**Kick-off memo: pneumatic swing-arm sprue picker**

Customers with horizontal moulding machines of 50 to 160 t still have operators reach in for the sprue. We want an air-driven swing-arm picker that stands on the fixed platen, takes the sprue out of the open mould and drops it beside the machine. We plan 300 a year. It is a middle-priced product, so cost counts in every choice.

**What it must do**
- Carry 2 kg; grip sprues 4 to 8 mm thick.
- Dip 650 mm, reaching at least 450 mm below the platen's top. Raised, the jaws clear that top by 120 mm.
- Reach a sprue 340 mm in front of the front bolts, and draw it back at least 100 mm out of the moving mould half.
- Swing out at least 80° to either side, chosen at installation, and give the sprue a quarter turn.
- Hold the mould open for 3 s at most. Return to the same place within 1 mm.

**What it must fit**
- Platen top: two rows of four M10 threads, rows 152 mm apart, pitch 52 mm.
- Headroom: 1400 mm above the platen.
- Mass: 45 kg at most.
- Supplies: air at 4.9 bar (8 bar at most); 230 V from the moulding machine, 25 W.
- Surroundings: a warm, oily moulding shop.

**Safety and service**
- A stop or power cut must drop neither the sprue nor the raised arm. If the air fails, the raised arm must stay up.
- The mould may close only when the picker is clear.
- One person must be able to clear the mould space for a mould change without tools.

We are a small automation builder with general machining and sheet-metal work, and we buy in castings. There is no money for press tools or die-casting dies, and assembly is by hand.

## Design

**What the arm asks of everything behind it**

The hard case is not the dip into the mould. It is the arm swung out level and run to full stroke, because the jaws are then 1.12 m from the swing axis. The 2 kg sprue alone makes 20 N × 1.12 m = 22 N m. With the arm, wrist and gripper, which I put at about 6 kg, I estimate 59 N m.

The second case is the stop at the end of the dip. With 8 kg at 1.2 m/s, the energy is 5.8 J. The cylinder and the weight add (240 + 78) N × 0.014 m = 4.5 J. That makes at most about 10 J a dip, so the arm needs real shock absorbers. I choose M14 units of 15 J and 15 mm stroke. A steel collar ends each move 1 mm before the absorber bottoms, and it also gives the repeatable end position.

**One stage or two**

A telescopic arm would stand lower, but it needs a second set of guides and a belt. A single arm with 650 mm of stroke tops out at about 1265 mm as it swings, under the 1400 mm allowed, so I keep one stage. The arm is a 30 × 40 mm aluminium extrusion, 780 mm long, with a size 15 profile rail on it. The rail runs through two fixed blocks. Stroke plus the length over both blocks is 650 + 124 = 774 mm, which sets the arm's length.

A 25 mm cylinder stands on the carriage with its rod down. It gives 240 N down and 202 N up against about 78 N of weight. The 10 mm rod buckles at about 2.2 kN when taken as pinned at both ends, so pushing with it is safe. A floating nut joins it to the arm, so that rail and rod don't fight.

**A beam that must not twist**

The arm hangs beside the beam, so the level arm twists it. I first consider two 25 mm guide rods 82 mm apart. The 59 N m puts 720 N on each rod, 290 mm from its root. They bend 1.5 mm in opposite directions, which is 2° of twist and 40 mm of droop at the jaws. A closed 52 × 128 mm extrusion twists less than a tenth of a degree under the same load. It carries two size 15 rails, 82 mm apart, and T-slots above and below for the stops and the rod anchor.

The kick is 120 mm. A 20 mm cylinder gives 154 N forward and 129 N back. The carriage between beam and arm is a flat 14 mm plate, with blocks on both faces.

**Swinging to either side**

A rack and pinion on the shaft, driven by a 50 mm piston at 962 N, would need a pinion of about 123 mm to reach 59 N m. That is a large special gearbox. A standard 63 × 120 mm cylinder and a crank do the job. The crank's slot is struck about the cylinder's lower pin, so moving the upper pin along it leaves the arm plumb and changes only the side and the angle. With the pin at either end the swing is 60°, and set 7.4° inwards it is 90°. At that setting the levers are 52 mm when plumb and 66 mm when swung out. A 50 mm cylinder would give 50 and 63 N m there. At 4 bar, where the pressure switch opens, it would give only 52 N m swung out, and the level arm could sink at full stroke before the switch trips. The 63 mm cylinder gives 79 and 101 N m, and at 4 bar still 1247 N × 66 mm = 82 N m.

The shaft runs in a 6008 and a 6007 bearing, 115 mm apart between centres. About 23 kg hangs roughly 0.4 m in front, which makes 90 N m: 0.8 kN on the rear bearing and 1 kN on the front. The swing cylinder's return pull of 1.4 kN, 46 mm in front of the front bearing, raises them to about 1.3 and 2.9 kN, against ratings near 17 kN. The 40 mm shaft with its 27 mm bore sees about 31 MPa. The stop of each dip adds 410 N × 0.39 m = 160 N m, which makes 2.7 and 4.7 kN on the bearings and 63 MPa in the shaft. The crank is clamped and keyed on the shaft. Every stop of the arm twists it between hub and beam, so it is 33 mm thick there.

**Clearing the mould by hand**

The column turns 90° on a ring over the foot. With the arm level, stopping 8 kg from 1.2 m/s in 14 mm takes 410 N. At 0.46 m that is 190 N m about the swivel, and more with the kick set further out. I don't trust greased faces to hold that by friction. The clamping lever therefore drives a brass cone into a seat in the fixed pivot, one seat at each end of the turn. Each seat lies 0.2 mm low, so the cone also draws the ring down onto the foot. Two turns of the lever free it.

**Wrist and jaws**

A 20 mm piston with a rack turns an 18-tooth pinion of module 1, good for 1.2 N m after friction. With the wrist's axis level, a 2 kg sprue must hang within 60 mm of that axis. The brief sets no such limit, so the buyer must be asked before it goes into the manual.

In the gripper, a piston spreads toggle links that close two toothed jaws. With a 25 mm piston I estimate 73 N a jaw on a 10 mm sprue, so a hanging 2 kg sprue would need a friction of only 0.14. A stop at 51 m/s² pulls with about 100 N, though, which would ask for 0.7. That is too near slipping, even for teeth that bite. So the piston is 32 mm: it gives about 130 N a jaw and brings the two figures down to 0.08 and 0.4. Its body is 52 × 38 mm, and the fork's screws stand 41 mm apart to clear the bore. The jaws open to 26 mm at the tips.

**How it is made at 300 a year**

Foot, column and crank are sand castings in A356: patterns are cheap, and hollow shapes save weight. Beam and arm are extrusions, whose dies cost little. Carriage brackets, plates and gripper bodies are milled from 6061, and their outlines are kept to profiles that can be cut from one side. Shafts and pins are turned. The boxes, lids and arm cover are laser-cut and folded sheet, with welded corners on the boxes and lids. The beam's end cap is moulded in ABS, with a small simple mould. Cylinders, rails, bearings, absorbers, valves and fittings are bought.

**Air, wires and what happens at a stop**

Swing, vertical, kick and wrist have closed-centre valves, which hold the cylinders when power goes. The gripper's two-coil valve keeps its last place and is fed ahead of the dump valve, so a stop doesn't open the jaws. A non-return valve in that feed traps the air if the supply fails; the hand button on the gripper's valve then lets the sprue go. A spring pushes an 8 mm pin under the raised arm, which can settle only 1.5 mm onto it. The mould-close permit passes a relay that only the arm-up or swung-out switch can pull in.

Valves sit in the upper room of the control box, with mains and board below a partition. Two conduits, 32 and 19 mm, arch to the carriage with slack for swing and kick. A small energy chain of 28 mm bend radius takes three tubes and a lead onto the arm.

**Building and servicing it**

Foot, swivel and column go up first, then shaft and bearings, control box, swing cylinder and beam. The carriage runs on from the beam's open end, and the arm drops into its blocks from above. Wrist and gripper are built on the bench. The arm's lines part at unions on the carriage, and the depth stop's screws can be reached with the cover on.

**Check against the brief**

- Payload 2 kg: to be tested. By my estimate it takes 59 of the 101 N m that the swing gives at 4.9 bar, and of the 82 N m left at 4 bar, where the pressure switch opens. At a stop the jaws must hold about 100 N. The 63 mm swing cylinder loads the crank, the pin clamped in its slot and the cylinder's lower pin in the column 1.6 times as much as a 50 mm one. The lower pin takes 1527 N × 45 mm = 69 N m at the column's face. In its 13 mm thread relief that is 320 MPa, too much for C45 in the long run, unless about 15 kN of preload keeps the collar seated. With the arm level, the cylinder pushes along the crank's slot, where only the nut's grip holds the pin. All three are to be checked.
- Sprues of 4 to 8 mm: the jaws open far enough; grip to be tested.
- Dip 650 mm: met. Jaws 510 mm below the platen and 140 mm above it: met.
- Reach: met, up to 378 mm in front of the front bolts. Pull: met, 120 mm; for a sprue at 340 mm the stops and the rod anchor slide 38 mm back along the beam.
- Swing: met, 90° to either side. Quarter turn: not shown for a 2 kg sprue, which at 60 mm from the wrist's axis takes all of the 1.2 N m. The wrist must turn while the arm is plumb, or get a larger piston.
- Mould-open time: the moves add up to 1.8 s at full speed, without starting and braking. To be tested.
- Return within 1 mm: hard stops for dip, kick and wrist; to be tested. The swing ends in its cylinder, on a 52 mm lever, so 0.05 mm there moves the lowered jaws 1.1 mm. A stop further out is to be worked out.
- Bolt pattern: met, rows 152 mm apart at 52 mm pitch, using the four corner threads. Headroom: met, about 1265 of 1400 mm.
- Mass: about 41 kg by my sum. That is under 45 kg, but the clamps and the safety relay named here come on top; to be weighed.
- Air: sized for 4.9 bar; at 4 bar the swing still gives 1.4 times the torque it needs, which is to be tested. The 8 bar limit is to be proved by a pressure test.
- Power: met by my sum. Coils of 2.5 W would take 24 V × 0.97 A = 23 W at the supply's output, or about 27 W from the mains at 85 % efficiency. So all twelve are of 1.5 W. With seven of them on at once that makes 16 W / 0.85 = 19 W, which leaves 6 W for the safety relay; to be measured with it on.
- Stop or power cut: met for the sprue and the raised arm, missed for an arm stopped part-way, which rests on trapped air and can creep down. The vertical cylinder needs a spring-applied rod clamp, released with the lock pin, and must stand higher to make room for it: the raised arm stops 6 mm below its head. The clamp's force and height and the longer rod are to be worked out.
- Air failure: met for the raised arm, which is pinned. The gripper's spring would open the jaws and drop the sprue, so a non-return valve in the gripper's feed holds them shut; for how long is to be tested.
- Mould interlock: provided, but missed against a single fault. The stop chain has only one channel, so one stuck contact can defeat it; it needs a two-channel safety relay with doubled contacts, checked by a risk assessment, and pendant and machine sockets with more poles, as all 9 and 16 are wired.
- Mould change: met with the arm raised and plumb, by one lever and a push through 90°, after which nothing stands in front of the foot.
- Warm, oily shop: not shown. The lids need gaskets and the filter a metal bowl, as oil can craze polycarbonate; the heat in the box is to be worked out.
- Cost: not costed; parts and hours at 300 a year are to be summed before release.

Two more hazards stay open. There is no counterweight, so a vented beam sinks under its own weight, and until a clamp holds it, it must be brought to the lower end of its swing before venting. A level arm held only by trapped air is a miss as well: the swing cylinder needs a clamp too, for well over 59 N m / 66 mm = 0.9 kN, to be worked out together with the column. Its drawn-in rod leaves only 30 mm for one, so the column must grow, but by no more than 510 − 450 = 60 mm, or the jaws don't reach deep enough. The down end and the wrist have no switches and are timed, so a slow move goes unseen. Switches there, one for the down end and two for the wrist, need three more inputs on the board; the buyer is to be asked.

**An arm that can still sink**

The model below has neither the two clamps nor the two-channel safety relay with its larger sockets. They hold up its release, and the mass must be summed again with them.

design.py (build123d, millimetres) builds the pieces and their assembly, and ends with product, the parts list, where each made piece names the folder of its shop programs. Its other words: bodies: what moves as one, the first standing still; joins: how the copies of a body hold; joints: a tree, each at 0 in the pose drawn; flexible: thin and springy; stops: copies that meet at the end of a range; loops: pins that close a linkage; couples: gears, screws, belts and cables; followers: pushed along until they touch; springs: their two ends; cables: drawn only; order: each copy with the way it comes from, and how far; show: about six seconds of the product at work; stands: false if it is held, hung or bolted down; mounted: what a wall, door or bench holds; hosted: borne by the machine named in part_of; part_of: the larger machine; in_place: wound, tied or threaded where it sits; yearly: how many are made in a year; spec: the ratings, loads, sizes and flows of such a product; aside: pushed off its place meanwhile; drives: what moves each axis; tools: tool points with their payload. Part 1 of 5:

FILE: design.py
"""Pneumatic swing-arm sprue picker, 650 mm stroke, for the fixed platen of an injection moulding machine."""
import functools
import math

from build123d import *


PX, PY, PZ = Vector(1, 0, 0), Vector(0, 1, 0), Vector(0, 0, 1)
NX, NY, NZ = -PX, -PY, -PZ
SIDES = (-1, 1)
CUT = Mode.SUBTRACT

# ---------------------------------------------------------------- standards
PITCH = {3: 0.5, 4: 0.7, 5: 0.8, 6: 1, 8: 1.25, 10: 1.5, 12: 1.75, 14: 1.5, 16: 2}  # M14 is the shock absorbers' fine thread
TAP_DRILL = {3: 2.5, 4: 3.3, 5: 4.2, 6: 5, 8: 6.8, 10: 8.5, 12: 10.2, 14: 12.5, 16: 14}
CLEARANCE = {3: 3.4, 4: 4.5, 5: 5.5, 6: 6.6, 8: 9, 10: 11}
COUNTERBORE = {4: 7.5, 5: 9.5, 6: 11, 8: 14.5}
CAP_HEAD = {3: (5.5, 2.5), 4: (7, 3), 5: (8.5, 4), 6: (10, 5), 8: (13, 6), 10: (16, 8)}  # ISO 4762: head, key
BUTTON_HEAD = {3: (5.7, 1.65, 2), 4: (7.6, 2.2, 2.5), 5: (9.5, 2.75, 3)}  # ISO 7380: head, height, key
G18, G18_PITCH, G14, G14_PITCH = 9.73, 0.907, 13.16, 1.337  # ISO 228 pipe threads
NIPPLE_HEAD = [(6, 3), (4.9, 4.4), (4.9, 5.8), (6.5, 6.8), (6.5, 7.9), (3.2, 10.5), (0, 10.5)]  # DIN 71412 A, M6: diameter, height
SHEET, BEND_R, SEAM, RELIEF = 1.5, 1.5, 0.2, 1.5  # boxes: the gap of a welded corner, and the notch beside a bend
CLINCH_HOLE, STANDOFF_HOLE = 5.4, 4.2  # self-clinching M4 nut and M3 standoff
SEAL_DEPTH, SEAL_WIDTH = 1.7, 2.7  # piston groove for an O-ring of 2 mm cord
DRAFT = math.tan(math.radians(1.5))
ROUNDED = [(0, 4), (0.5, 2), (2, 0.5), (4, 0)]  # R4 at the floor of a cast pocket: height, inset
PLAY = 0.05  # comes off shafts and spigots that slide or run
PRESS, RUNNING, K5 = 0.02, 0.03, 0.01  # reamed under and over a bought pin's size; ground over a bearing's bore

# ---------------------------------------------------------------- foot and swivel
FOOT_FRONT, FOOT_BACK, FOOT_HALF, FOOT_PLATE = -205, -20, 89, 25
FOOT_TOP, DECK, DECK_HALF, DECK_FRONT, DECK_BACK = 116, 15, 64, -80, 68
CHEEK_OUT, CHEEK_IN = 53, 39
FOOT_PARTING, FOOT_WEB, FOOT_DRAFT = -58, 14, math.tan(math.radians(1))
FOOT_FLOOR, SPOT_FACE, SPOT_Z = 13, 22, 21
SOLE_RELIEF, SOLE_DEPTH = (96, 150, 20), 4  # the sole bears on its rim
CHEEK_HOLE = (CHEEK_OUT, -38, 87)
FOOT_HOLES = [(s * 76, -190 + 52 * k, SPOT_Z) for s in SIDES for k in range(4)]
FOOT_BOLTS = [FOOT_HOLES[k] for k in (0, 3, 4, 7)]
PLATEN = Vector(0, 0, 12)  # heights count from the platen's top; the foot bolts reach this far into it
RING_D, RING_H, RING_THREAD = 184, 28, 14
PIVOT_D, PIVOT_H, PIVOT_RIM, PIVOT_CUP, PIVOT_FLOOR, PIVOT_HOLE, PIVOT_PILOT, PILOT_DEPTH = 122, 24, 142, (108, 124), 7, 48, 60, 3
DOVETAIL_Z, DOVETAIL_PLAY, NECK_PLAY = 7, 0.1, 0.3  # pivot and ring flare at 45 degrees from this height
RING_POCKET, RING_POCKETS = (82, 12, 22), [(9, 18), (59, 17), (104, 17), (153, 54), (333, 18)]  # radius, width, depth; start, arc
FLANGE_DOWELS, DOWEL_DEPTH = [(s * 52, s * 60) for s in SIDES], 9
SWIVEL_NIPPLE = Vector(82, 0, RING_H)
GREASE_WAY = (3, [(PIVOT_RIM / 2, 0, 22)], PX.rotate(Axis.Y, 20), 12)  # from the nipple to the dovetail
PIVOT_SCREWS = [(sx * 29, sy * 29) for sx in SIDES for sy in SIDES]
SWIVEL, SWIVEL_STOP_R, SWIVEL_STOP_AT, STOP_GROOVE = 90, 75, 225, 5  # a pin in a quarter groove
SWIVEL_PIN = Vector(SWIVEL_STOP_R, 0, FOOT_TOP).rotate(Axis.Z, SWIVEL_STOP_AT)
LOCK_Z, LOCK_STUD, LOCK_THREAD, LOCK_TURN = 12.5, 32, 18, 720  # clamping lever behind the ring
SHOE_D, SHOE_L, SHOE_TIP = 13.8, 12, 3
SHOE_SEAT, SHOE_PILOT, SHOE_DRAW = 15, 8, 0.2  # 90 degree seats in the pivot: diameter at its rim, depth of the pilot hole, drop under the shoe's axis
SHOE_SEATS = [(way * PIVOT_RIM / 2 + PZ * (LOCK_Z - SHOE_DRAW), -way) for way in (PY, PY.rotate(Axis.Z, -SWIVEL))]
SHOE_R, SHOE_TRAVEL = (PIVOT_RIM - SHOE_SEAT + SHOE_TIP) / 2 + SHOE_DRAW, PITCH[16] * LOCK_TURN / 360

# ---------------------------------------------------------------- column (heights from its flange)
AXIS_Z = 620
COLUMN_Z = FOOT_TOP + RING_H
HEAD_Z, HEAD_R, HEAD_FRONT, HEAD_BACK = AXIS_Z - COLUMN_Z, 60, -82, 62
COLUMN_ROWS = [(10, 51, 65, 66), (150, 51, 62, 86), (280, 47, 58, 76), (350, 43, 56, 63), (410, 46, 56, 56), (466, 56, 57, 57)]  # height, half width, front, back
COLUMN_CORNER = 10
COLUMN_WALL = 4.5
FLANGE_X, FLANGE_Y, FLANGE_H, FLANGE_CORNER, LEDGE_CUT, FLANGE_LEDGE = 74, 72, 17, 30, 6, (55, 14)
FLANGE_SCREWS = [(sx * 64, sy * 50) for sx in SIDES for sy in SIDES]
ANCHOR_Z, ANCHOR_FACE, ANCHOR_BOSS = 197, -73, 34
PAD_D, PAD_THREAD, AIR_HOLE, ANCHOR_RIB = 18, 11, 11, 6
FRONT_BEARING, REAR_BEARING = (40, 68, 15), (35, 62, 14)  # 6008 and 6007
FRONT_BEARING_Y, REAR_BEARING_Y = HEAD_FRONT + 2, 36
HEAD_ROOM = (-58, 34)  # cored out between the bearing seats
COVER_D, COVER_T, REAR_COVER_T = 108, 8, 2
COVER_SCREWS = [(sx * 33, sz * 33) for sx in SIDES for sz in SIDES]

# ---------------------------------------------------------------- swing
CRANK_Y, CRANK_T, CRANK_EDGE = -172, 24, 2.5
CRANK = Vector(0, CRANK_Y, AXIS_Z)
SHAFT_D, HUB_R, HUB_L, HUB_SLIT, LUG_L = 45, 36, 78, 2, 62
CRANK_OUTLINE = [(87, -85, 24), (118, 20, -80), (22, 54, 7), (-22, 54, 7), (-37, 47, -7), (-52, 53, -13),
                 (-92, 46, 24), (-150, 58, 12), (-150, -56, 12), (-118, -76, -7), (-87, -85, 24), (0, -550, -449)]  # arcs: centre, radius
GATE_X, GATE_W, GATE_H = -162.2, 32, 12  # the casting's gate is milled back to a land
CRANK_WEB, CRANK_POCKET = 7, [(-114, -26, 16), (-114, 26, 16), (-138, 26, 16), (-138, -26, 16)]  # behind the beam's end
CRANK_PAD, CRANK_PAD_T = [(-8, -8, 46), (-52, -8, 46)], 33  # on the back, from the hub to the beam's seat
PAD_FLANK = [(CRANK_T - 0.5, 0), (CRANK_T + 1, 4), (CRANK_T + 4, 7), (CRANK_PAD_T - 1, 9), (CRANK_PAD_T, 11)]  # height, inset
PAD_ROOT = Vector(-6, CRANK_PAD_T - 0.6, -4)  # the R8 blend from pad to hub runs out towards the sides
CLAMP_SCREWS = [(16, y, 44) for y in (13, 45)]
KEY_W, KEY_H, KEY_L, KEY_SEAT, KEY_ROOM = 14, 9, 56, 5.5, 3.8  # DIN 6885
SWING, PIN_X, PIN_DROP = 90, 88, 82
FULL_SETTING = 7.4  # the cylinder's stroke gives 60 degrees of swing with the pin at either end of the slot, and 90 with it this many degrees further in
SLOT_W, SEAT_W, SLOT_SEAT = 13, 28, 22.5
ANCHOR_DROP = AXIS_Z - ANCHOR_Z
SLOT_R = math.hypot(PIN_X, ANCHOR_DROP - PIN_DROP)  # the slot is struck about the cylinder's anchor
SLOT_ANGLE = math.degrees(math.asin(PIN_X / SLOT_R))
CENTRE_SCREW = (0, 0, -52)
SWING_Y, SWING_BORE, SWING_STROKE, SWING_D, SWING_EYE = -118, 63, 120, 70, 22
SWING_PORTS, SWING_PORT_R, SWING_PISTON = (36, 205), 37.5, 55
SWING_BANDS = (SWING_PISTON, SWING_PISTON + SWING_STROKE)
BALL_W, ROD_END_H = 21, 64  # ISO 12240-4 rod end, M16
CRANK_COLLAR = SWING_Y - BALL_W / 2 - CRANK_Y - SLOT_SEAT
ANCHOR_COLLAR = ANCHOR_FACE - SWING_Y - SWING_EYE / 2 - 0.2
CRANK_FLATS, ANCHOR_FLATS, PIN_THREAD = 8, 23, 16

# ---------------------------------------------------------------- beam and kick
BEAM_X, BEAM_W, BEAM_H, BEAM_L = -132, 52, 128, 726
BEAM = Vector(BEAM_X, CRANK_Y, AXIS_Z)
BEAM_THREAD, BEAM_PORTS = 28, [(sx * 17, sz * 56) for sx in SIDES for sz in SIDES]
SLEEVE_D, SLEEVE_L, SLEEVE_SEAT, SLEEVES = 10, 14, 7.5, BEAM_PORTS[::3]  # hollow dowels round two of the screws
RAIL_SEAT, RAIL_Z, KICK_RAIL_L = 25, 41, 710
RAIL_W, RAIL_PITCH, RAIL_SINK = 15, 60, 5.3  # profile rail, size 15
BLOCK_H, BLOCK_L, BLOCK_W, BLOCK_HOLES = 28, 61.4, 34, 26
END_NIPPLE, SIDE_NIPPLE = ((BLOCK_L / 2, 0, 20), PX), ((25, BLOCK_W / 2 - 0.5, 20), PY)  # the arm's blocks stand end to end, and are greased from the side
CAP_L, CAP_WALL, CAP_PLAY, CAP_DRAFT = 47, 2.2, 0.4, math.tan(math.radians(0.7))
CAP_SCREWS, CAP_RIBS = [(-8, s * 44) for s in SIDES], 3.2
KICK, KICK_STROKE, KICK_Z, KICK_NOSE, KICK_D, KICK_L = 120, 125, 720, -522, 27, 228
KICK_PORTS, KICK_BANDS = (-10, -210), (-44, -44 - KICK)
KICK_SHOCK_Z, KICK_BRACKETS, SHOCK_BRACKET_T = 538, (-537, -397), 16
SHOCK_L, SHOCK_STROKE, SHOCK_CAP = 70, 15, 10
COLLAR_L, SHOCK_SPARE = 27, 1  # a collar locks each shock absorber and ends the move before it bottoms
STOP_HALF, STOP_BASE, STOP_POST = 12, 9, (16, 28)
STOP_REACH = SHOCK_BRACKET_T / 2 + COLLAR_L + STOP_POST[1]
STOPS_Y = (KICK_BRACKETS[0] - STOP_REACH - KICK, KICK_BRACKETS[1] + STOP_REACH)
ROD_ANCHOR_Y = -462

# ---------------------------------------------------------------- carriage (hole places are y, z)
CARRIAGE_X, CARRIAGE_T = BEAM_X + RAIL_SEAT + BLOCK_H, 14
CARRIAGE_FACE = CARRIAGE_X + CARRIAGE_T
ARM_Y = -462
CARRIAGE = Vector(CARRIAGE_X, ARM_Y, AXIS_Z)
CARRIAGE_OUTLINE = [(-556, 468, 6), (-480, 468, 9), (-470, 457, 5), (-424, 457, 8), (-368, 556, 20), (-368, 688, 20), (-468, 688, 12), (-468, 768, 8),
                    (-524, 768, 8), (-524, 738, 9), (-554, 738, 8), (-554, 696, 9), (-566, 684, 14), (-566, 556, 12), (-556, 544, 12)]
KICK_BLOCKS = [(y, AXIS_Z + s * RAIL_Z) for y in (-399, -535) for s in SIDES]
ARM_BLOCKS = [(ARM_Y, z) for z in (506, 569)]
KICK_BRACKET_T = 12
KICK_BRACKET_SCREWS = [(KICK_NOSE + KICK_BRACKET_T / 2, z) for z in (696, 710)]
SHOCK_BRACKET_SCREWS = [(y, KICK_SHOCK_Z + s * 7) for y in KICK_BRACKETS for s in SIDES]
HOOD_X, HOOD_Y, HOOD_TOP, HOOD_SIZE = -121, -487, 780, (110, 84, 42)
HOOD_SCREWS = [(y, 754) for y in (-510, -482)]
HOOD_GLANDS = [(-133, -478), (-101, -451)]
TUBE_WINDOW, TUBE_EYE = (-488, 712), (-104, 724)  # in the carriage (y, z) and the kick bracket (x, z)
LOCK_Y, LOCK_HEIGHT, LOCK_STROKE, LOCK_NOTCH = -512, 462, 10, 5.5
LOCK_SCREWS = [(LOCK_Y + s * 14, LOCK_HEIGHT + 14) for s in SIDES]
LOCK_PORT, LOCK_REACH = (-20, 0, -9), 10  # air enters at the pin's end; how far the notch reaches into the plate
UP_SENSOR = (-438, 467)
CLIP, CLIP_D, CLIP_T, CLIP_SCREW = (-501, 585), 10, 1.2, 13  # holds the arm's lines clear of the depth stop
UNION, LEAD_PLUG = (4, 10, 32), (3, 7, 24)  # line, diameter, length

# ---------------------------------------------------------------- vertical arm
STROKE, LIFT_X, LIFT_Y, LIFT_Z, LIFT_D, LIFT_L, LIFT_HEAD = 650, -47, -535, 478, 30, 698, 41
LIFT = Vector(LIFT_X, LIFT_Y, LIFT_Z)
LIFT_PORTS = ((23, 58), (14, 688))  # distance from the axis, height
LIFT_FLOOR, LIFT_DUCT, DUCT_D = 15, 16, 4  # a duct in a rib leads from the lower port to the floor of the bore, under the piston's lowest place
LIFT_SCREWS = [(LIFT_Y + s * 12, LIFT_Z + z) for s in SIDES for z in (10, 32)]
STEADY_Z, STEADY_H = 722, 16
STEADY_SCREWS = [(y, STEADY_Z + STEADY_H / 2) for y in (-506, -494)]
TIES = (776, 898, 908, 1043, 1049)
ARM_Z, ARM_L, PLATE_T = 472, 780, 10
PROFILE_W, PROFILE_D = 30, 40
ARM = Vector(CARRIAGE_FACE + BLOCK_H + PROFILE_W / 2, ARM_Y, ARM_Z)
PROFILE_THREAD, PROFILE_PORTS = 14, [(sx * 10.5, sy * 15.5) for sx in SIDES for sy in SIDES]
GUARD_X, GUARD_Y, GUARD_R = (-5, 75), (-71, 35), 6.5  # arm cover, from the profile's middle
GUARD_SCREWS = (3, 33)
BUFFER = Vector(CARRIAGE_FACE, -501, ARM_Z + COLLAR_L)  # bracket of the arm's shock absorbers
BUFFER_H, BUFFER_THREAD, BUFFER_SHOCKS, BUFFER_WAYS = 20, 14, (43, 71), (24, 96)
CHAIN_END, CHAIN_FOOT, CHAIN_SCREWS = 16, 3, [(12, s * 4.5) for s in SIDES]  # end brackets of the arm's energy chain
BUFFER_HEEL = (16, 46)
BUFFER_SCREWS = [(BUFFER.Y + s * 8, BUFFER.Z + z) for z in (7, BUFFER_HEEL[1] - 7) for s in SIDES]
SPANNER_HOLES = [(s * 8, 0, -4) for s in SIDES]  # in the rod's floating nut
RAMP = Vector(LIFT_X - 16, LOCK_Y, ARM_Z)  # on the bottom plate's edge: it pushes the pin aside as the arm comes home
RAMP_W, RAMP_H, RAMP_ANGLE, RAMP_FOOT, RAMP_SCREWS = 10, 16, 30, (29, 6), (17, 25)
DEPTH_STOP_H, DEPTH_STOP_T, DEPTH_SCREWS = 56, 8, [10.5 + 17.5 * k for k in range(3)]
DEPTH_STOP_X, DEPTH_STOP_PAD = (-8, 15.5, 19, 25), (-48, 14)  # it reaches round the profile, so that its screws face the open back
GUARD_T, GUARD_CUT, GUARD_TAB = 1.2, 14, 14  # the cover's rear flange is cut back for the key
DEPTH_STOP = Vector(ARM.X, ARM_Y, BUFFER.Z + BUFFER_H + COLLAR_L + STROKE)

# ---------------------------------------------------------------- wrist (from the underside of its body, on the shaft)
WRIST = Vector(0, -448, 378)
WRIST_HALF, WRIST_Y, WRIST_H, WRIST_WALL, WRIST_TOP = 42, (-25, 31), 42, 8, 84
WRIST_SCREWS = [(s * 21, 57) for s in SIDES]
MOUNT_T, MOUNT_SINK, MOUNT_WAY = 18, 11, (31, 3)
MOUNT_SCREWS = [*[(s * 35, -10) for s in SIDES], (-26, 9), (20, 8)]  # the third stands aside for a cover screw's thread
MOUNT_DOWELS = [(s * 22, -3) for s in SIDES]
MODULE, TEETH, BACKLASH, WRIST_TURN = 1, 18, 0.06, 90
RACK_D, RACK_L, RACK_Y, RACK_Z, RACK_SEAL = 20, 56, 14, 20, 22.5
RACK_BAR, RACK_SPIGOT = 19.5, (8, 5)  # the rack rides clear of the bore on two acetal heads, each put in from its own end
BORE_MOUTH, MOUTH_DEPTH, MOUTH_ANGLE = 21.5, 8.5, 30  # the seals pass the ports without touching them
RACK_TRAVEL = math.radians(WRIST_TURN) * MODULE * TEETH / 2
WRIST_PORTS = [(s * 36.5, RACK_Y) for s in SIDES]
WRIST_CAP, WRIST_CAP_T, WRIST_CAP_HOLES = 33, 6, 24
CAP_SEAL = (25.5, 1.6)  # recess for an O-ring 21 x 2
WRIST_BEARING, PINION_ROOM = (12, 28, 8), 21  # two 6001; the upper one carries the weight
PINION_TURN = 90 + WRIST_TURN / 2
KEEPERS = [(s * 18.5, 0) for s in SIDES]

# ---------------------------------------------------------------- gripper (heights above the platen)
GRIP_W, GRIP_D = 44, 32
BODY_W, BODY_D = 52, 38  # the body stands out round its bore; the fork is as wide
CLAMP_Z, CLAMP_H, BODY_Z, FORK_Z = 346, 29, 257, 185
CLAMP_SLIT, GRIP_SCREWS, PINCH_SCREW = 1.5, [(13, s * 8) for s in SIDES], (-14, 19)
DOG_Z, SHAFT_SOCKET = 9, 3  # the shaft bottoms in the body; a dog screw in its side clocks the gripper and keeps it on
GRIP_BORE, BORE_TOP, PISTON_H, GRIP_ROD = 32, 312, 14, 10
MAGNET_SEAT, TONGUE_L = (20.5, 3.2), 6
GUIDE_RING, GUIDE_Z, ROD_BUSH = (29, 2.5), -12.5, (12, 12)  # piston and rod run on PTFE: diameter, length
GRIP_PORT, SPARE_SCREWS = 327, [(17, z) for z in (290, 311)]
SWITCH_Y, SWITCH_Z, SWITCH_BODY, SWITCH_H = 11, 330, (7, 27), 6  # the grip switch hangs from its screw; it drops out when the jaws shut on nothing
FORK_GAP, FORK_ROOF, FORK_SCREW, FORK_SPIGOT = 14.6, 247, 20.5, 3
FORK_HOLES = [(FORK_SCREW, z) for z in (223, 238)]
PIVOT_X, PIVOT_Z, FORK_PIN_Z = 8, 193, 210
JAW_L, JAW_OPEN, TONGUE = 53, 14, 4
TOOTH_PITCH, TOOTH_LAND, TOOTH_ANGLE = 3.6, 0.3, 60  # crossed grooves leave points that bite the sprue both ways
TOOTH_DEPTH = (TOOTH_PITCH - TOOTH_LAND) / 2 / math.tan(math.radians(TOOTH_ANGLE / 2))
JAW_FACE, JAW_HALF = 0.05 - PIVOT_X, FORK_GAP / 2 - 0.1
TOOTH_ROWS = [TOOTH_PITCH * k - JAW_L for k in range(8)]
GROOVES = [*[(Vector(JAW_FACE, y, -JAW_HALF - 2), Vector(JAW_FACE, y, JAW_HALF + 2)) for y in TOOTH_ROWS],
           *[(Vector(JAW_FACE, -JAW_L - 2, TOOTH_PITCH * k), Vector(JAW_FACE, TOOTH_ROWS[-1], TOOTH_PITCH * k)) for k in range(-2, 3)]]
TAIL_X, TAIL_Z, LINK_L, LINK_T, LINK_PLAY = 9, 221, 17, 2.5, 0.1  # two toggle links straddle each jaw's tail
TAIL_FACES = (-TONGUE / 2, TONGUE / 2 + LINK_PLAY + LINK_T)  # the pairs are staggered, so that they nest on the piston's pin
LINK_SEATS = (TAIL_FACES[0] - LINK_PLAY - LINK_T, TAIL_FACES[1] + LINK_PLAY)
WRIST_PIN_Z = TAIL_Z + math.sqrt(LINK_L ** 2 - TAIL_X ** 2)
TAIL = Vector(TAIL_X - PIVOT_X, TAIL_Z - PIVOT_Z).rotate(Axis.Z, -JAW_OPEN)  # from the pivot, jaw shut
GRIP_STROKE = WRIST_PIN_Z - PIVOT_Z - TAIL.Y - math.sqrt(LINK_L ** 2 - (PIVOT_X + TAIL.X) ** 2)
LINK_TURN = math.degrees(math.asin((PIVOT_X + TAIL.X) / LINK_L) - math.asin(TAIL_X / LINK_L))
SPRING_D, SPRING_WIRE, SPRING_COILS, SPRING_FREE = 29, 2, 5, 60
SPRING_L = BORE_TOP - PISTON_H - BODY_Z - FORK_SPIGOT

# ---------------------------------------------------------------- air supply and controls
REGULATOR, BAR = Vector(95, 0, 418), 4.9
REGULATOR_PAD, REGULATOR_HALF, REGULATOR_TOP, BRACKET_T = 50, 22, 20, 2
BRACKET_W, BRACKET_H, BRACKET_NOSE, BRACKET_HOLE = 56, 36, 27, 36.5
BRACKET_SCREWS = [(s * 17, 463) for s in SIDES]
AIR_WAY = (-37.5, REGULATOR.Z)  # through the column into the box
BOX = Vector(-62, 37.5, 439)  # middle of the wall that bolts to the column
BOX_SIZE = (215, 472, 128)
LID_X, LID_DEPTH, LID_PLAY = -215, 47, 0.5
LID_SIZE = (*[size + 2 * (SHEET + LID_PLAY) for size in BOX_SIZE[:2]], LID_DEPTH)
LID_R, LID_SEAM, LID_GAP, LID_NOTCH = 22, (-200, 408), 0.8, 8  # the upper lid opens the valves' room, the lower one that of the mains
LID_SCREWS = [(-177, z) for z in (219, 392, 422, 659)]
LID_EARTH = (-200, 375)
PARTITION, PARTITION_L, PARTITION_FLANGE = Vector(BOX.X - SHEET - SEAM, BOX.Y, 401.5), 148, 15.5
RISERS = [(-138, 112), (-138, 0)]  # leads pass it behind and in front of the valves
BOX_SCREWS = [(s * 25, z) for s in SIDES for z in (345, 520)]
BOX_GLANDS = [(-100, 76), (-83, 123)]
GLANDS = ((32, 42, 35, 26, 32), (20, 28, 27, 15, 19))  # thread, body, height, bore, conduit
GROMMETS, GROMMET_HOLE = [(-78, 455), (-78, 345)], 20
SOCKETS, SOCKET_D = [(-140, 50 * k - 5) for k in range(3)], 24  # pendant, moulding machine and mains
MANIFOLD = Vector(BOX.X - SHEET, 60, 510)
MANIFOLD_SIZE, STATIONS = (58, 139, 20), [19 * (k - 2.5) for k in range(6)]
MANIFOLD_SCREWS = [(sx * 23, sy * 63.5) for sx in SIDES for sy in SIDES]
EXHAUSTS, EXHAUST_HOLE = [(-19, s * 28) for s in SIDES], 17  # the silencers stand outside the box
AIR_VALVE, AIR_VALVE_SIZE, AIR_VALVE_SCREWS = (-166, 549.5), (60, 40, 40), [(s * 22, -13) for s in SIDES]  # on the back wall (x, z)
AIR_VALVE_PORTS = [*[((s * AIR_VALVE_SIZE[0] / 2, 0, AIR_VALVE_SIZE[2] / 2), PX * s) for s in SIDES], ((0, -11, 0), NZ), ((-14, AIR_VALVE_SIZE[1] / 2, AIR_VALVE_SIZE[2] / 2), PY)]  # in, out, exhaust, inlet gauge
VALVE_H, VALVE_PORT, VALVE_SCREWS, COIL_X = 27, 9.5, [(-22, 5), (22, -5)], 55
SUPPLY, ROCKER, FUSE, EARTH_STUD = (-128, 262), (-150, 350), (-158, 320), (-110, 335)  # on the back wall (x, z)
BOARD_SIZE, BOARD_T, STANDOFF_L = (140, 140), 1.6, 10
BOARD = Vector(BOX.X - STANDOFF_L, 12, 292)
BOARD_HOLES = [(x, sy * 65) for x in (-65, 0, 65) for sy in SIDES] + [(65, -32)]
COIL_PLUGS = [(s * (9 + 9.4 * k), 63) for k in range(6) for s in SIDES]
SENSOR_PLUGS = [(63, 25 - 9 * k - (k == 5)) for k in range(6)]
SUPPLY_PLUG, MACHINE_PLUG, PENDANT_PLUG, PRESSURE_PLUG = (-63, -48), (-32, -63), (24, -62), (48, -62)


# ================================================================ features
def pose(at, z=PZ, x=None):
    """The place of a piece whose origin is at `at`, with its own z and x along the given ways."""
    return Location(Plane(origin=Vector(at), x_dir=x, z_dir=z))


def across(y):
    """The upright sketch plane at y, with x to the right and z up; its normal is -y."""
    return Plane.XZ.offset(-y)


def arcs(circles, inset=0):
    """A face bounded by arcs (x, y, radius; negative if hollow) and the tangents between them, anticlockwise."""
    circles = [(Vector(x, y), r - inset) for x, y, r in circles]
    runs = []
    for (a, ra), (b, rb) in zip(circles, circles[1:] + circles[:1]):
        out = (b - a).normalized().rotate(Axis.Z, -math.degrees(math.acos((ra - rb) / (b - a).length)))
        runs.append((a + out * ra, b + out * rb))
    edges = []
    for (start, end), (following, _) in zip(runs, runs[1:] + runs[:1]):
        edges.append(Edge.make_line(start, end))
        if (following - end).length > 1e-6:
            edges.append(Edge.make_tangent_arc(end, end - start, following))
    return Face(Wire(edges))


def outline(corners):
    """A face through corners (x, y), or (x, y, radius) where they are rounded, anticlockwise."""
    points, circles = [Vector(c[0], c[1]) for c in corners], []
    for k, corner in enumerate(corners):
        back, on = (points[k - 1] - points[k]).normalized(), (points[(k + 1) % len(points)] - points[k]).normalized()
        r = corner[2] if len(corner) > 2 else 0
        centre = points[k] + (back + on) * (r / abs(back.cross(on).Z)) if r else points[k]
        circles.append((centre.X, centre.Y, math.copysign(r, on.cross(back).Z)))
    return arcs(circles)


def mirrored(half):
    """The corners of a right half, from the bottom up, followed by those of the left."""
    return [*half, *[(-c[0], *c[1:]) for c in reversed(half) if c[0]]]


def drafted(circles, steps, mode=Mode.ADD):
    """A solid along y whose outline of arcs steps in: (y, inset) from one end to the other."""
    wires = [across(y) * arcs(circles, inset).outer_wire() for y, inset in steps]
    sides = [Face.make_surface_from_curves(a, b) for low, high in zip(wires, wires[1:]) for a, b in zip(low.edges(), high.edges())]
    add(Solid(Shell([Face(wires[0]), *sides, Face(wires[-1])])).fix(), mode=mode)


def block(x, y, z, mode=Mode.ADD):
    add(Solid.make_box(max(x) - min(x), max(y) - min(y), max(z) - min(z), Plane((min(x), min(y), min(z)))), mode=mode)


def boss(d, at, way, length, mode=Mode.ADD):
    add(Solid.make_cylinder(d / 2, length, Plane(Vector(at), z_dir=way)), mode=mode)


def hexagon(flats, z0, z1, mode=Mode.ADD):
    corners = [Vector(flats / math.sqrt(3), 0, z0).rotate(Axis.Z, 60 * k) for k in range(6)]
    extrude(Face(Wire.make_polygon(corners)), z1 - z0, dir=PZ, mode=mode)


def turned(profile, mode=Mode.ADD, place=Location()):
    """Revolves a profile of (diameter, z) about z."""
    add(place * Solid.revolve(Face(Wire.make_polygon([(d / 2, 0, z) for d, z in profile])), 360, Axis.Z), mode=mode)


def holes(d, places, way, depth):
    add([Solid.make_cylinder(d / 2, depth, Plane(Vector(at), z_dir=way)) for at in places], mode=CUT)


def seat(d, at, way, depth, lead=0.5):
    """A bored or reamed hole with a lead-in."""
    turned([(0, 0), (d + 2 * lead, 0), (d, lead), (d, depth), (0, depth)], CUT, pose(at, way))


def tapped(size, places, way, depth):
    """Blind threads, drilled three pitches deeper."""
    holes(size, places, way, depth)
    holes(TAP_DRILL[size], places, way, depth + 3 * PITCH[size])


def counterbored(size, places, way, depth, sink):
    holes(CLEARANCE[size], places, way, depth)
    holes(COUNTERBORE[size], places, way, sink)


def rail_holes(length):
    count = int((length - 12) // RAIL_PITCH) + 1
    return [length / 2 + RAIL_PITCH * (k - (count - 1) / 2) for k in range(count)]


def square(middle, pitch):
    return [(middle[0] + a * pitch / 2, middle[1] + b * pitch / 2) for a in SIDES for b in SIDES]


def tee_slot(face, opening, lip, width, depth):
    """The right half of a T-slot in the face at y = face, from its floor out."""
    inward = -math.copysign(1, face)
    return [(width / 2, face + inward * depth), (width / 2, face + inward * lip), (opening / 2, face + inward * lip), (opening / 2, face)]


def channel(width, depth, r, t=SHEET):
    """The section of a sheet folded up at both sides."""
    w = width / 2
    return outline([(-w, 0, r + t), (w, 0, r + t), (w, depth), (w - t, depth), (w - t, t, r), (t - w, t, r), (t - w, depth), (-w, depth)])


def tray(size, end_r):
    """A folded tray on z = 0; the side walls cover the edges of the end walls."""
    width, length, depth = size  # the corners are welded shut and dressed; the weld metal is left out
    wall = outline(mirrored([(length / 2, 0, end_r + SHEET), (length / 2, depth)]))
    for x in (-width / 2, width / 2 - SHEET):
        extrude(Plane.YZ.offset(x) * wall, SHEET, dir=PX)
    block((-width, width), (-length, length), (0, BEND_R + SHEET), CUT)
    flat = length / 2 - end_r - SHEET
    extrude(Plane.YZ * channel(length, depth, end_r), width / 2 - SHEET - SEAM, both=True)
    for s in SIDES:
        block((s * (width / 2 - BEND_R - SHEET), s * width), (-flat, flat), (0, SHEET), CUT)
    extrude(Plane.XZ * channel(width, depth, BEND_R), flat - RELIEF, both=True)


def pierce(frame, openings):
    """Holes through sheet: (diameter, point on the outer face, way in), given in the product."""
    for d, at, way in openings:
        add(frame.inverse() * Solid.make_cylinder(d / 2, SHEET, Plane(Vector(at), z_dir=way)), mode=CUT)


# ================================================================ pedestal
def foot_casting(stock=0):
    """Base plate, two leaning cheeks with a web between them, and the deck; drawn both ways along y."""
    def section(y):
        less = abs(y - FOOT_PARTING) * FOOT_DRAFT
        pad = stock and stock + (FOOT_PARTING - FOOT_FRONT) * FOOT_DRAFT - less
        low, high = FOOT_PLATE - less, FOOT_TOP - DECK + less
        return across(y) * outline(mirrored([(FOOT_HALF - less, -pad), (FOOT_HALF - less, low), (CHEEK_OUT - less, low, 4),
                                             (CHEEK_OUT - less, high, 4), (DECK_HALF - less, high, 2), (DECK_HALF - less, FOOT_TOP + pad)]))

    def pocket(floor, way, depth):
        corners = [(CHEEK_IN - 6, FOOT_FLOOR + 6, 6), (CHEEK_IN - 6, FOOT_TOP - DECK - 6, 6)]
        drafted(mirrored(corners), [(floor + way * y, inset) for y, inset in (*ROUNDED, (depth, -depth * FOOT_DRAFT))], CUT)

    with BuildPart() as casting:
        loft([section(y) for y in (FOOT_FRONT - 1, FOOT_PARTING, DECK_BACK + 1)], ruled=True)
        pocket(FOOT_PARTING - FOOT_WEB + 2, -1, FOOT_PARTING - FOOT_FRONT)
        pocket(FOOT_PARTING + 2, 1, DECK_BACK - FOOT_PARTING)
        side = outline([(FOOT_FRONT, -10), (FOOT_BACK, -10), (FOOT_BACK, 22), (46, 96, 10), (DECK_BACK, 104), (DECK_BACK, FOOT_TOP + 10),
                        (DECK_FRONT, FOOT_TOP + 10), (DECK_FRONT, 102, 4), (FOOT_FRONT, 20, 4)])
        extrude(Plane.YZ * side, FOOT_HALF + 5, both=True, mode=Mode.INTERSECT)
        plan = outline(mirrored([(FOOT_HALF - 2, FOOT_FRONT - 0.5, 10), (FOOT_HALF + 4, FOOT_BACK), (DECK_HALF + 2, DECK_BACK - 14), (DECK_HALF - 14, DECK_BACK + 2)]))
        extrude(Plane.XY.offset(-10) * plan, FOOT_TOP + 20, mode=Mode.INTERSECT)
    return casting.part


def sole_relief():
    with BuildSketch(Plane.XY.offset(SOLE_DEPTH), mode=Mode.PRIVATE) as floor, Locations((0, (FOOT_FRONT + FOOT_BACK) / 2)):
        RectangleRounded(*SOLE_RELIEF)
    return floor.sketch.face()


def make_foot():
    with BuildPart() as foot:
        add(foot_casting())
        holes(SPOT_FACE, FOOT_HOLES, PZ, FOOT_PLATE)
        holes(CLEARANCE[10], FOOT_HOLES, NZ, SPOT_Z)
        seat(PIVOT_PILOT, (0, 0, FOOT_TOP), NZ, PILOT_DEPTH)
        holes(8, [(x, y, FOOT_TOP) for x, y in PIVOT_SCREWS], NZ, DECK + 1)
        seat(8 - PRESS, SWIVEL_PIN, NZ, 16)
        extrude(sole_relief(), SOLE_DEPTH, dir=NZ, mode=CUT)
        holes(5, [CHEEK_HOLE], NX, CHEEK_OUT - CHEEK_IN + 2)
    return foot.part


def make_swivel_pivot():
    neck, flare = PIVOT_D - 2 * NECK_PLAY, DOVETAIL_Z + DOVETAIL_PLAY
    with BuildPart() as pivot:
        turned([(PIVOT_HOLE, -2.5), (PIVOT_PILOT - 1, -2.5), (PIVOT_PILOT - PLAY, -2), (PIVOT_PILOT - PLAY, 0), (neck - 2, 0), (neck, 1), (neck, flare - NECK_PLAY),
                (PIVOT_RIM, flare + (PIVOT_RIM - PIVOT_D) / 2), (PIVOT_RIM, PIVOT_H), (PIVOT_CUP[1], PIVOT_H), (PIVOT_CUP[0], PIVOT_FLOOR), (PIVOT_HOLE, PIVOT_FLOOR)])
        holes(CLEARANCE[8], [(x, y, PIVOT_FLOOR) for x, y in PIVOT_SCREWS], NZ, PIVOT_FLOOR)
        for at, way in SHOE_SEATS:
            seat(SHOE_TIP, at, way, SHOE_PILOT, (SHOE_SEAT - SHOE_TIP) / 2)
    return pivot.part


def arc_slot(centre, radius, start, arc, width):
    with BuildSketch(mode=Mode.PRIVATE) as slot:
        with BuildLine(mode=Mode.PRIVATE):
            way = CenterArc(centre, radius, start, arc)
        SlotArc(way, width)
    return slot.face()


def ring_pockets():
    """Floors and depths: the groove whose ends stop the swivel, and pockets for lightness."""
    spare, (radius, width, depth) = math.degrees(0.5 / SWIVEL_STOP_R), RING_POCKET
    slots = [(SWIVEL_STOP_R, SWIVEL_STOP_AT + spare, SWIVEL - 2 * spare, 9, STOP_GROOVE), *[(radius, *arc, width, depth) for arc in RING_POCKETS]]
    return [(Pos(0, 0, z) * arc_slot((0, 0), *sizes), z) for *sizes, z in slots]


def make_swivel_ring():
    mouth = PIVOT_RIM + 2
    with BuildPart() as ring:
        turned([(PIVOT_D + 2, 0), (RING_D - 2, 0), (RING_D, 1), (RING_D, RING_H - 1), (RING_D - 2, RING_H), (mouth, RING_H),
                (mouth, DOVETAIL_Z + (mouth - PIVOT_D) / 2), (PIVOT_D, DOVETAIL_Z), (PIVOT_D, 1)])
        for floor, depth in ring_pockets():
            extrude(floor, depth, dir=NZ, mode=CUT)
        holes(8, [(x, y, RING_H) for x, y in FLANGE_SCREWS], NZ, RING_THREAD)
        holes(TAP_DRILL[8], [(x, y, RING_H) for x, y in FLANGE_SCREWS], NZ, RING_H)
        holes(6 - PRESS, [(x, y, RING_H) for x, y in FLANGE_DOWELS], NZ, DOWEL_DEPTH)
        holes(16, [(0, RING_D / 2, LOCK_Z)], NY, LOCK_THREAD)
        holes(TAP_DRILL[16], [(0, RING_D / 2, LOCK_Z)], NY, RING_D / 2)
        tapped(6, [SWIVEL_NIPPLE], NZ, 8)
        holes(*GREASE_WAY)
    return ring.part


def make_lock_shoe():
    """The lever drives its cone into a seat in the pivot's flare, at either end of the swivel: it keys the ring, and draws it down on the deck and under the flare opposite."""
    with BuildPart() as shoe:
        turned([(0, 0), (SHOE_TIP, 0), (SHOE_D, (SHOE_D - SHOE_TIP) / 2), (SHOE_D, SHOE_L - 0.5), (SHOE_D - 1, SHOE_L), (0, SHOE_L)])
    return shoe.part


def column_section(z, half_x, front, rear, corner):
    """Crowned at the parting, x = 0, for draft."""
    crown = half_x * DRAFT
    return Plane.XY.offset(z) * outline(mirrored([(0, -front), (half_x, crown - front, corner), (half_x, rear - crown, corner), (0, rear)]))


@functools.cache
def column_casting():
    with BuildPart() as casting:
        loft([column_section(*row, COLUMN_CORNER) for row in COLUMN_ROWS])
        with BuildPart():
            extrude(column_section(0, FLANGE_X, FLANGE_Y, FLANGE_Y, FLANGE_CORNER), FLANGE_H)
            extrude(Plane.XZ * outline(mirrored([(80, 0), (80, FLANGE_H - 80 * FOOT_DRAFT), (0, FLANGE_H)])), 80, both=True, mode=Mode.INTERSECT)
        loft([column_section(FLANGE_H + up, *[size + out for size in (*COLUMN_ROWS[0][1:], COLUMN_CORNER)]) for up, out in ((-2, 3.8), (-0.2, 1.8), (1.8, 0.6), (6, -0.5))], ruled=True)
        with BuildPart() as head:
            boss(2 * HEAD_R, (0, HEAD_FRONT, HEAD_Z), PY, HEAD_BACK - HEAD_FRONT)
            fillet(head.edges().filter_by(GeomType.CIRCLE), 4)
        turned([(0, 0), (ANCHOR_BOSS, 0), (ANCHOR_BOSS + 8, 12), (0, 12)], place=pose((0, ANCHOR_FACE, ANCHOR_Z - COLUMN_Z), PY))
        for y, z in BOX_SCREWS:
            turned([(0, 0), (PAD_D, 0), (PAD_D + 6, 22), (0, 22)], place=pose((BOX.X, y, z - COLUMN_Z), PX))
        for y, z in BRACKET_SCREWS:
            turned([(0, 0), (PAD_D, 0), (PAD_D + 4, 10), (0, 10)], place=pose((REGULATOR_PAD, y, z - COLUMN_Z), NX))
    return casting.part


@functools.cache
def column_room():
    rows = [(z, *[size - COLUMN_WALL for size in sizes]) for z, *sizes in COLUMN_ROWS]
    with BuildPart() as room:
        loft([column_section(*row, COLUMN_CORNER - COLUMN_WALL) for row in [(-30, *rows[0][1:]), *rows[1:-1], (HEAD_Z - 14, 47, 52, 52)]])
        for y in ((HEAD_FRONT, HEAD_ROOM[0]), (HEAD_ROOM[1], HEAD_BACK)):  # metal round the bearing seats
            boss(2 * HEAD_R - 16, (0, y[0], HEAD_Z), PY, y[1] - y[0], CUT)
        with BuildPart() as head:
            boss(2 * HEAD_R - 14, (0, HEAD_ROOM[0], HEAD_Z), PY, HEAD_ROOM[1] - HEAD_ROOM[0])
            fillet(head.edges().filter_by(GeomType.CIRCLE), 4)
        turned([(0, 0), (40, 0), (32, 24), (0, 24)], CUT, pose((0, ANCHOR_FACE, ANCHOR_Z - COLUMN_Z), PY))
        rib = outline([(-66, 3), (-48, 3, 4), (-46, ANCHOR_Z - COLUMN_Z + 20, 20), (-60, 170), (-66, 170)])  # takes the anchor pin's moment
        extrude(Plane.YZ * rib, ANCHOR_RIB / 2, both=True, mode=CUT)
    return room.part


def make_column():
    with BuildPart() as column:
        add(column_casting())
        add(column_room(), mode=CUT)
        for s in SIDES:  # milled ledges under the screws
            block((s * FLANGE_LEDGE[0], s * RING_D), (-RING_D, RING_D), (FLANGE_LEDGE[1], FLANGE_LEDGE[1] + LEDGE_CUT), CUT)
        holes(CLEARANCE[8], [(x, y, 0) for x, y in FLANGE_SCREWS], PZ, FLANGE_H)
        for x, y in FLANGE_DOWELS:
            seat(6 + RUNNING, (x, y, 0), PZ, DOWEL_DEPTH)
        seat(REAR_BEARING[1], (0, HEAD_BACK, HEAD_Z), NY, HEAD_BACK - HEAD_FRONT, 1)
        seat(FRONT_BEARING[1], (0, HEAD_FRONT, HEAD_Z), PY, FRONT_BEARING_Y + FRONT_BEARING[2] - HEAD_FRONT, 1)
        tapped(5, [(x, HEAD_FRONT, HEAD_Z + z) for x, z in COVER_SCREWS], PY, 12)
        tapped(5, [(x, HEAD_BACK, HEAD_Z + z) for x, z in COVER_SCREWS], NY, 12)
        holes(16, [(0, ANCHOR_FACE, ANCHOR_Z - COLUMN_Z)], PY, 30)
        tapped(6, [(BOX.X, y, z - COLUMN_Z) for y, z in BOX_SCREWS], PX, PAD_THREAD)
        holes(5, [(REGULATOR_PAD, y, z - COLUMN_Z) for y, z in BRACKET_SCREWS], NX, 16)
        holes(AIR_HOLE, [(HEAD_R, AIR_WAY[0], AIR_WAY[1] - COLUMN_Z)], NX, 2 * HEAD_R)
    return column.part


def make_front_cover():
    with BuildPart() as cover:  # its spigot holds the front bearing's outer ring
        turned([(50, 0), (61, 0), (61, -1.9), (FRONT_BEARING[1] - 1, -1.9), (FRONT_BEARING[1] - 2 * PLAY, -1.4), (FRONT_BEARING[1] - 2 * PLAY, 0), (COVER_D, 0),
                (COVER_D, COVER_T - 1), (COVER_D - 2, COVER_T), (50, COVER_T)])
        counterbored(5, [(x, y, COVER_T) for x, y in COVER_SCREWS], NZ, COVER_T, 5)
    return cover.part


def make_rear_cover():
    with BuildPart() as cover:
        with BuildSketch():
            Circle(COVER_D / 2)
            with Locations(*COVER_SCREWS):
                Circle(CLEARANCE[5] / 2, mode=CUT)
        extrude(amount=REAR_COVER_T)
    return cover.part


# ================================================================ swing
SHAFT_SHOULDER, SHAFT_STEP = FRONT_BEARING_Y - CRANK_Y, REAR_BEARING_Y - CRANK_Y - 1
SHAFT_SEAT = SHAFT_SHOULDER + FRONT_BEARING[2] + 3
SHAFT_BORE = (27, 210)  # drilled for lightness
SHAFT_THREAD = (SHAFT_STEP + REAR_BEARING[2] + 2, HEAD_BACK - CRANK_Y - 1)
SHAFT_RELIEF, ANCHOR_RELIEF = (32.6, SHAFT_THREAD[0] - 3.15), (13, -4)  # thread reliefs: diameter, far side
SPACER_L = REAR_BEARING_Y - FRONT_BEARING_Y - FRONT_BEARING[2]


def make_swing_shaft(stock=0):
    front, rear, (thread, end) = FRONT_BEARING[0], REAR_BEARING[0], SHAFT_THREAD
    (neck, relief), over = SHAFT_RELIEF, K5 + 2 * stock
    with BuildPart() as shaft:
        turned([(0, 0), (SHAFT_D - 2, 0), (SHAFT_D - 0.02, 1), (SHAFT_D - 0.02, HUB_L), (48, HUB_L), (48, SHAFT_SHOULDER), (front + over, SHAFT_SHOULDER), (front + over, SHAFT_SEAT - 1),
                (front - 0.4, SHAFT_SEAT), (front - 0.4, SHAFT_STEP), (rear + over, SHAFT_STEP), (rear + over, relief - 1), (rear, relief), (neck, relief),
                (neck, thread), (rear, thread), (rear, end - 1), (rear - 2, end), (SHAFT_BORE[0], end), (SHAFT_BORE[0], end - SHAFT_BORE[1]), (0, end - SHAFT_BORE[1])])
        with BuildSketch(Plane((SHAFT_D / 2 - KEY_SEAT, 0, HUB_L / 2), x_dir=PZ, z_dir=PX)):
            SlotOverall(KEY_L + 0.2, KEY_W)
        extrude(amount=KEY_H, mode=CUT)
    return shaft.part


def make_bearing_spacer():
    with BuildPart() as spacer:
        turned([(40.2, 0), (45, 0), (45, SPACER_L), (40.2, SPACER_L)])
    return spacer.part


def crank_casting(stock=0):
    """Slotted wing, beam seat, hub and clamp lug in one; parted just behind the front face."""
    lug = [(21, 30, 6), (21, 54, 6), (-21, 54, 6), (-21, 30, 6)]
    with BuildPart() as casting:
        drafted(CRANK_OUTLINE, [(-stock, 0.8 * (CRANK_EDGE + stock)), (CRANK_EDGE, 0), (CRANK_T - 2, 20 * DRAFT), (CRANK_T, 2)])
        root = [(2 * (HUB_R + inset), CRANK_T - 0.6 + y) for y, inset in ROUNDED[1:]]
        turned([(0, 12), (root[0][0], 12), *root, (2 * HUB_R - 2.5, HUB_L - 2), (2 * HUB_R - 5.5 - 1.5 * stock, HUB_L + stock), (0, HUB_L + stock)], place=pose((0, 0, 0), PY))
        gate = outline([(CRANK_EDGE, -GATE_W / 2), (CRANK_EDGE + GATE_H, 2 - GATE_W / 2), (CRANK_EDGE + GATE_H, GATE_W / 2 - 2), (CRANK_EDGE, GATE_W / 2)])
        extrude(Plane.YZ.offset(GATE_X + 4) * gate, 4 + 15 * stock, dir=NX)
        drafted(lug, [(12, 0), (LUG_L - 2, 48 * DRAFT), (LUG_L, 3)])
        drafted(CRANK_PAD, PAD_FLANK)
        turned([(0, 0), *[(2 * (HUB_R - 8 + 2 * inset), 2 * y) for y, inset in ROUNDED], (0, 8)], place=pose(PAD_ROOT, PY))
        drafted(CRANK_POCKET, [*[(CRANK_WEB + y, inset) for y, inset in ROUNDED], (CRANK_T + 1, -0.4)], CUT)
    return casting.part


def crank_slot(width):
    return arc_slot((0, -ANCHOR_DROP), SLOT_R, 90 - SLOT_ANGLE, 2 * SLOT_ANGLE, width)


def make_crank():
    with BuildPart() as crank:
        add(crank_casting())
        seat(SHAFT_D, (0, HUB_L, 0), NY, HUB_L)
        block((-KEY_W / 2, KEY_W / 2), (0, HUB_L), (0, -SHAFT_D / 2 - KEY_ROOM), CUT)
        block((-HUB_SLIT / 2, HUB_SLIT / 2), (0, HUB_L), (0, 2 * HUB_R), CUT)
        for x, y, z in CLAMP_SCREWS:
            counterbored(8, [(x + 24, y, z)], NX, x + 24, 24)
            holes(8, [(0, y, z)], NX, 31)
        extrude(across(0) * crank_slot(SLOT_W), CRANK_T, dir=PY, mode=CUT)
        extrude(across(SLOT_SEAT) * crank_slot(SEAT_W), 3, dir=PY, mode=CUT)  # seat of the pin's collar
        counterbored(8, [(BEAM_X + x, CRANK_T, z) for x, z in BEAM_PORTS], NY, CRANK_T, 9)
        tapped(5, [CENTRE_SCREW], PY, 10)
        for x, z in SLEEVES:
            seat(SLEEVE_D + RUNNING, (BEAM_X + x, 0, z), PY, SLEEVE_SEAT)
    return crank.part


def spanner_flats(flats, z0, z1):
    for s in SIDES:
        block((s * flats / 2, s * flats), (-flats, flats), (z0, z1), CUT)


def make_crank_pin():
    end = CRANK_COLLAR + BALL_W - 0.3
    with BuildPart() as pin:
        turned([(0, -40), (10, -40), (12, -39), (12, 0), (26, 0), (26, CRANK_COLLAR - 4), (19, CRANK_COLLAR - 2), (19, CRANK_COLLAR), (15.98, CRANK_COLLAR), (15.98, end - 1), (15, end), (0, end)])
        spanner_flats(22, CRANK_FLATS, CRANK_COLLAR)
        tapped(8, [(0, 0, end)], NZ, PIN_THREAD)
    return pin.part


def make_anchor_pin():
    end = ANCHOR_COLLAR + SWING_EYE + 0.4
    with BuildPart() as pin:
        turned([(0, -23), (13, -23), (16, -21.5), (16, ANCHOR_RELIEF[1]), ANCHOR_RELIEF, (ANCHOR_RELIEF[0], 0), (28, 0), (28, ANCHOR_COLLAR), (16 - PLAY, ANCHOR_COLLAR), (16 - PLAY, end - 1), (15, end), (0, end)])
        spanner_flats(24, ANCHOR_FLATS, ANCHOR_COLLAR)
        tapped(8, [(0, 0, end)], NZ, PIN_THREAD)
    return pin.part


# ================================================================ beam
def beam_section():
    """A hollow extrusion with a size 8 T-slot above and below."""
    w, h = BEAM_W / 2, BEAM_H / 2
    with BuildSketch() as section:
        add(outline(mirrored([*tee_slot(-h, 8.2, 4.5, 14.5, 12.2), (w, -h, 3), (w, h, 3), *tee_slot(h, 8.2, 4.5, 14.5, 12.2)[::-1]])))
        add(outline([(2.5 - w, -49, 2), (w - 8, -49, 2), (w - 8, -36, 2), (w - 2.5, -32, 2), (w - 2.5, 32, 2), (w - 8, 36, 2), (w - 8, 49, 2), (2.5 - w, 49, 2)]), mode=CUT)
        with Locations(*BEAM_PORTS):
            Circle(TAP_DRILL[8] / 2, mode=CUT)
    return section.face()

def make_beam():
    with BuildPart() as beam:
        extrude(across(0) * beam_section(), BEAM_L, dir=NY)
        for s in SIDES:
            block((RAIL_SEAT, BEAM_W), (0, -BEAM_L), (s * RAIL_Z - RAIL_W / 2, s * RAIL_Z + RAIL_W / 2 + 1), CUT)  # each rail lies on a shoulder
            holes(4, [(RAIL_SEAT, -y, s * RAIL_Z) for y in rail_holes(KICK_RAIL_L)], NX, 10)
        holes(4, [(RAIL_SEAT, y - KICK_RAIL_L, z) for y, z in CAP_SCREWS], NX, 10)
        holes(8, [(x, 0, z) for x, z in BEAM_PORTS], NY, BEAM_THREAD)
        holes(SLEEVE_D - PRESS, [(x, 0, z) for x, z in SLEEVES], NY, SLEEVE_SEAT)
    return beam.part


def cap_form(wall):
    """The end cap's hollow, or with a wall its outside; drawn off along y."""
    w, h, tip = BEAM_W / 2 + CAP_PLAY + wall, BEAM_H / 2 + CAP_PLAY + wall, CAP_WALL - CAP_L - wall
    less = CAP_L * CAP_DRAFT
    with BuildPart() as form:
        extrude(Plane.YZ * outline([(0, -h), (0, h), (tip + 13, h - less, 13 + wall), (tip - 6, 0, 130 + wall), (tip + 13, less - h, 13 + wall)]), w, both=True)
        extrude(outline(mirrored([(w - 2 * less, -2 * CAP_L), (w, 0)])), h, both=True, mode=Mode.INTERSECT)
        fillet([e for e in form.edges() if abs(e.center().X) > w - 1 and e.center().Y < -1], 2 + wall)
    return form.part


def cap_hollow():
    with BuildPart() as hollow:
        add(cap_form(0))
        for z in (z + s * CAP_RIBS for _, z in CAP_SCREWS for s in SIDES):  # ribs on the rail seats
            rib = [(RAIL_SEAT + 0.6, z + 0.1, 0.4), (RAIL_SEAT + 0.6, z - 0.1, 0.4), (BEAM_W, z - 0.1, 0.4), (BEAM_W, z + 0.1, 0.4)]
            drafted(rib, [(-CAP_L, -CAP_L * CAP_DRAFT), (0, 0)], CUT)
    return hollow.part


def make_end_cap():
    with BuildPart() as cap:
        add(cap_form(CAP_WALL))
        add(cap_hollow(), mode=CUT)
        holes(CLEARANCE[4], [(0, y, z) for y, z in CAP_SCREWS], PX, BEAM_W)
    return cap.part


def slider(height):
    """A block that a lever clamps in the beam's T-slot, with a post at its +y end."""
    extrude(Plane.YZ * outline([(-14, 0), (STOP_POST[1], 0), (STOP_POST[1], height), (STOP_POST[0], height), (STOP_POST[0], STOP_BASE), (-14, STOP_BASE)]), STOP_HALF, both=True)
    block((-3.9, 3.9), (-14, STOP_POST[1]), (-2, 0))
    holes(CLEARANCE[8], [(0, 0, STOP_BASE)], NZ, 2 * STOP_BASE)


def make_kick_stop():
    with BuildPart() as stop:
        slider(31)
    return stop.part
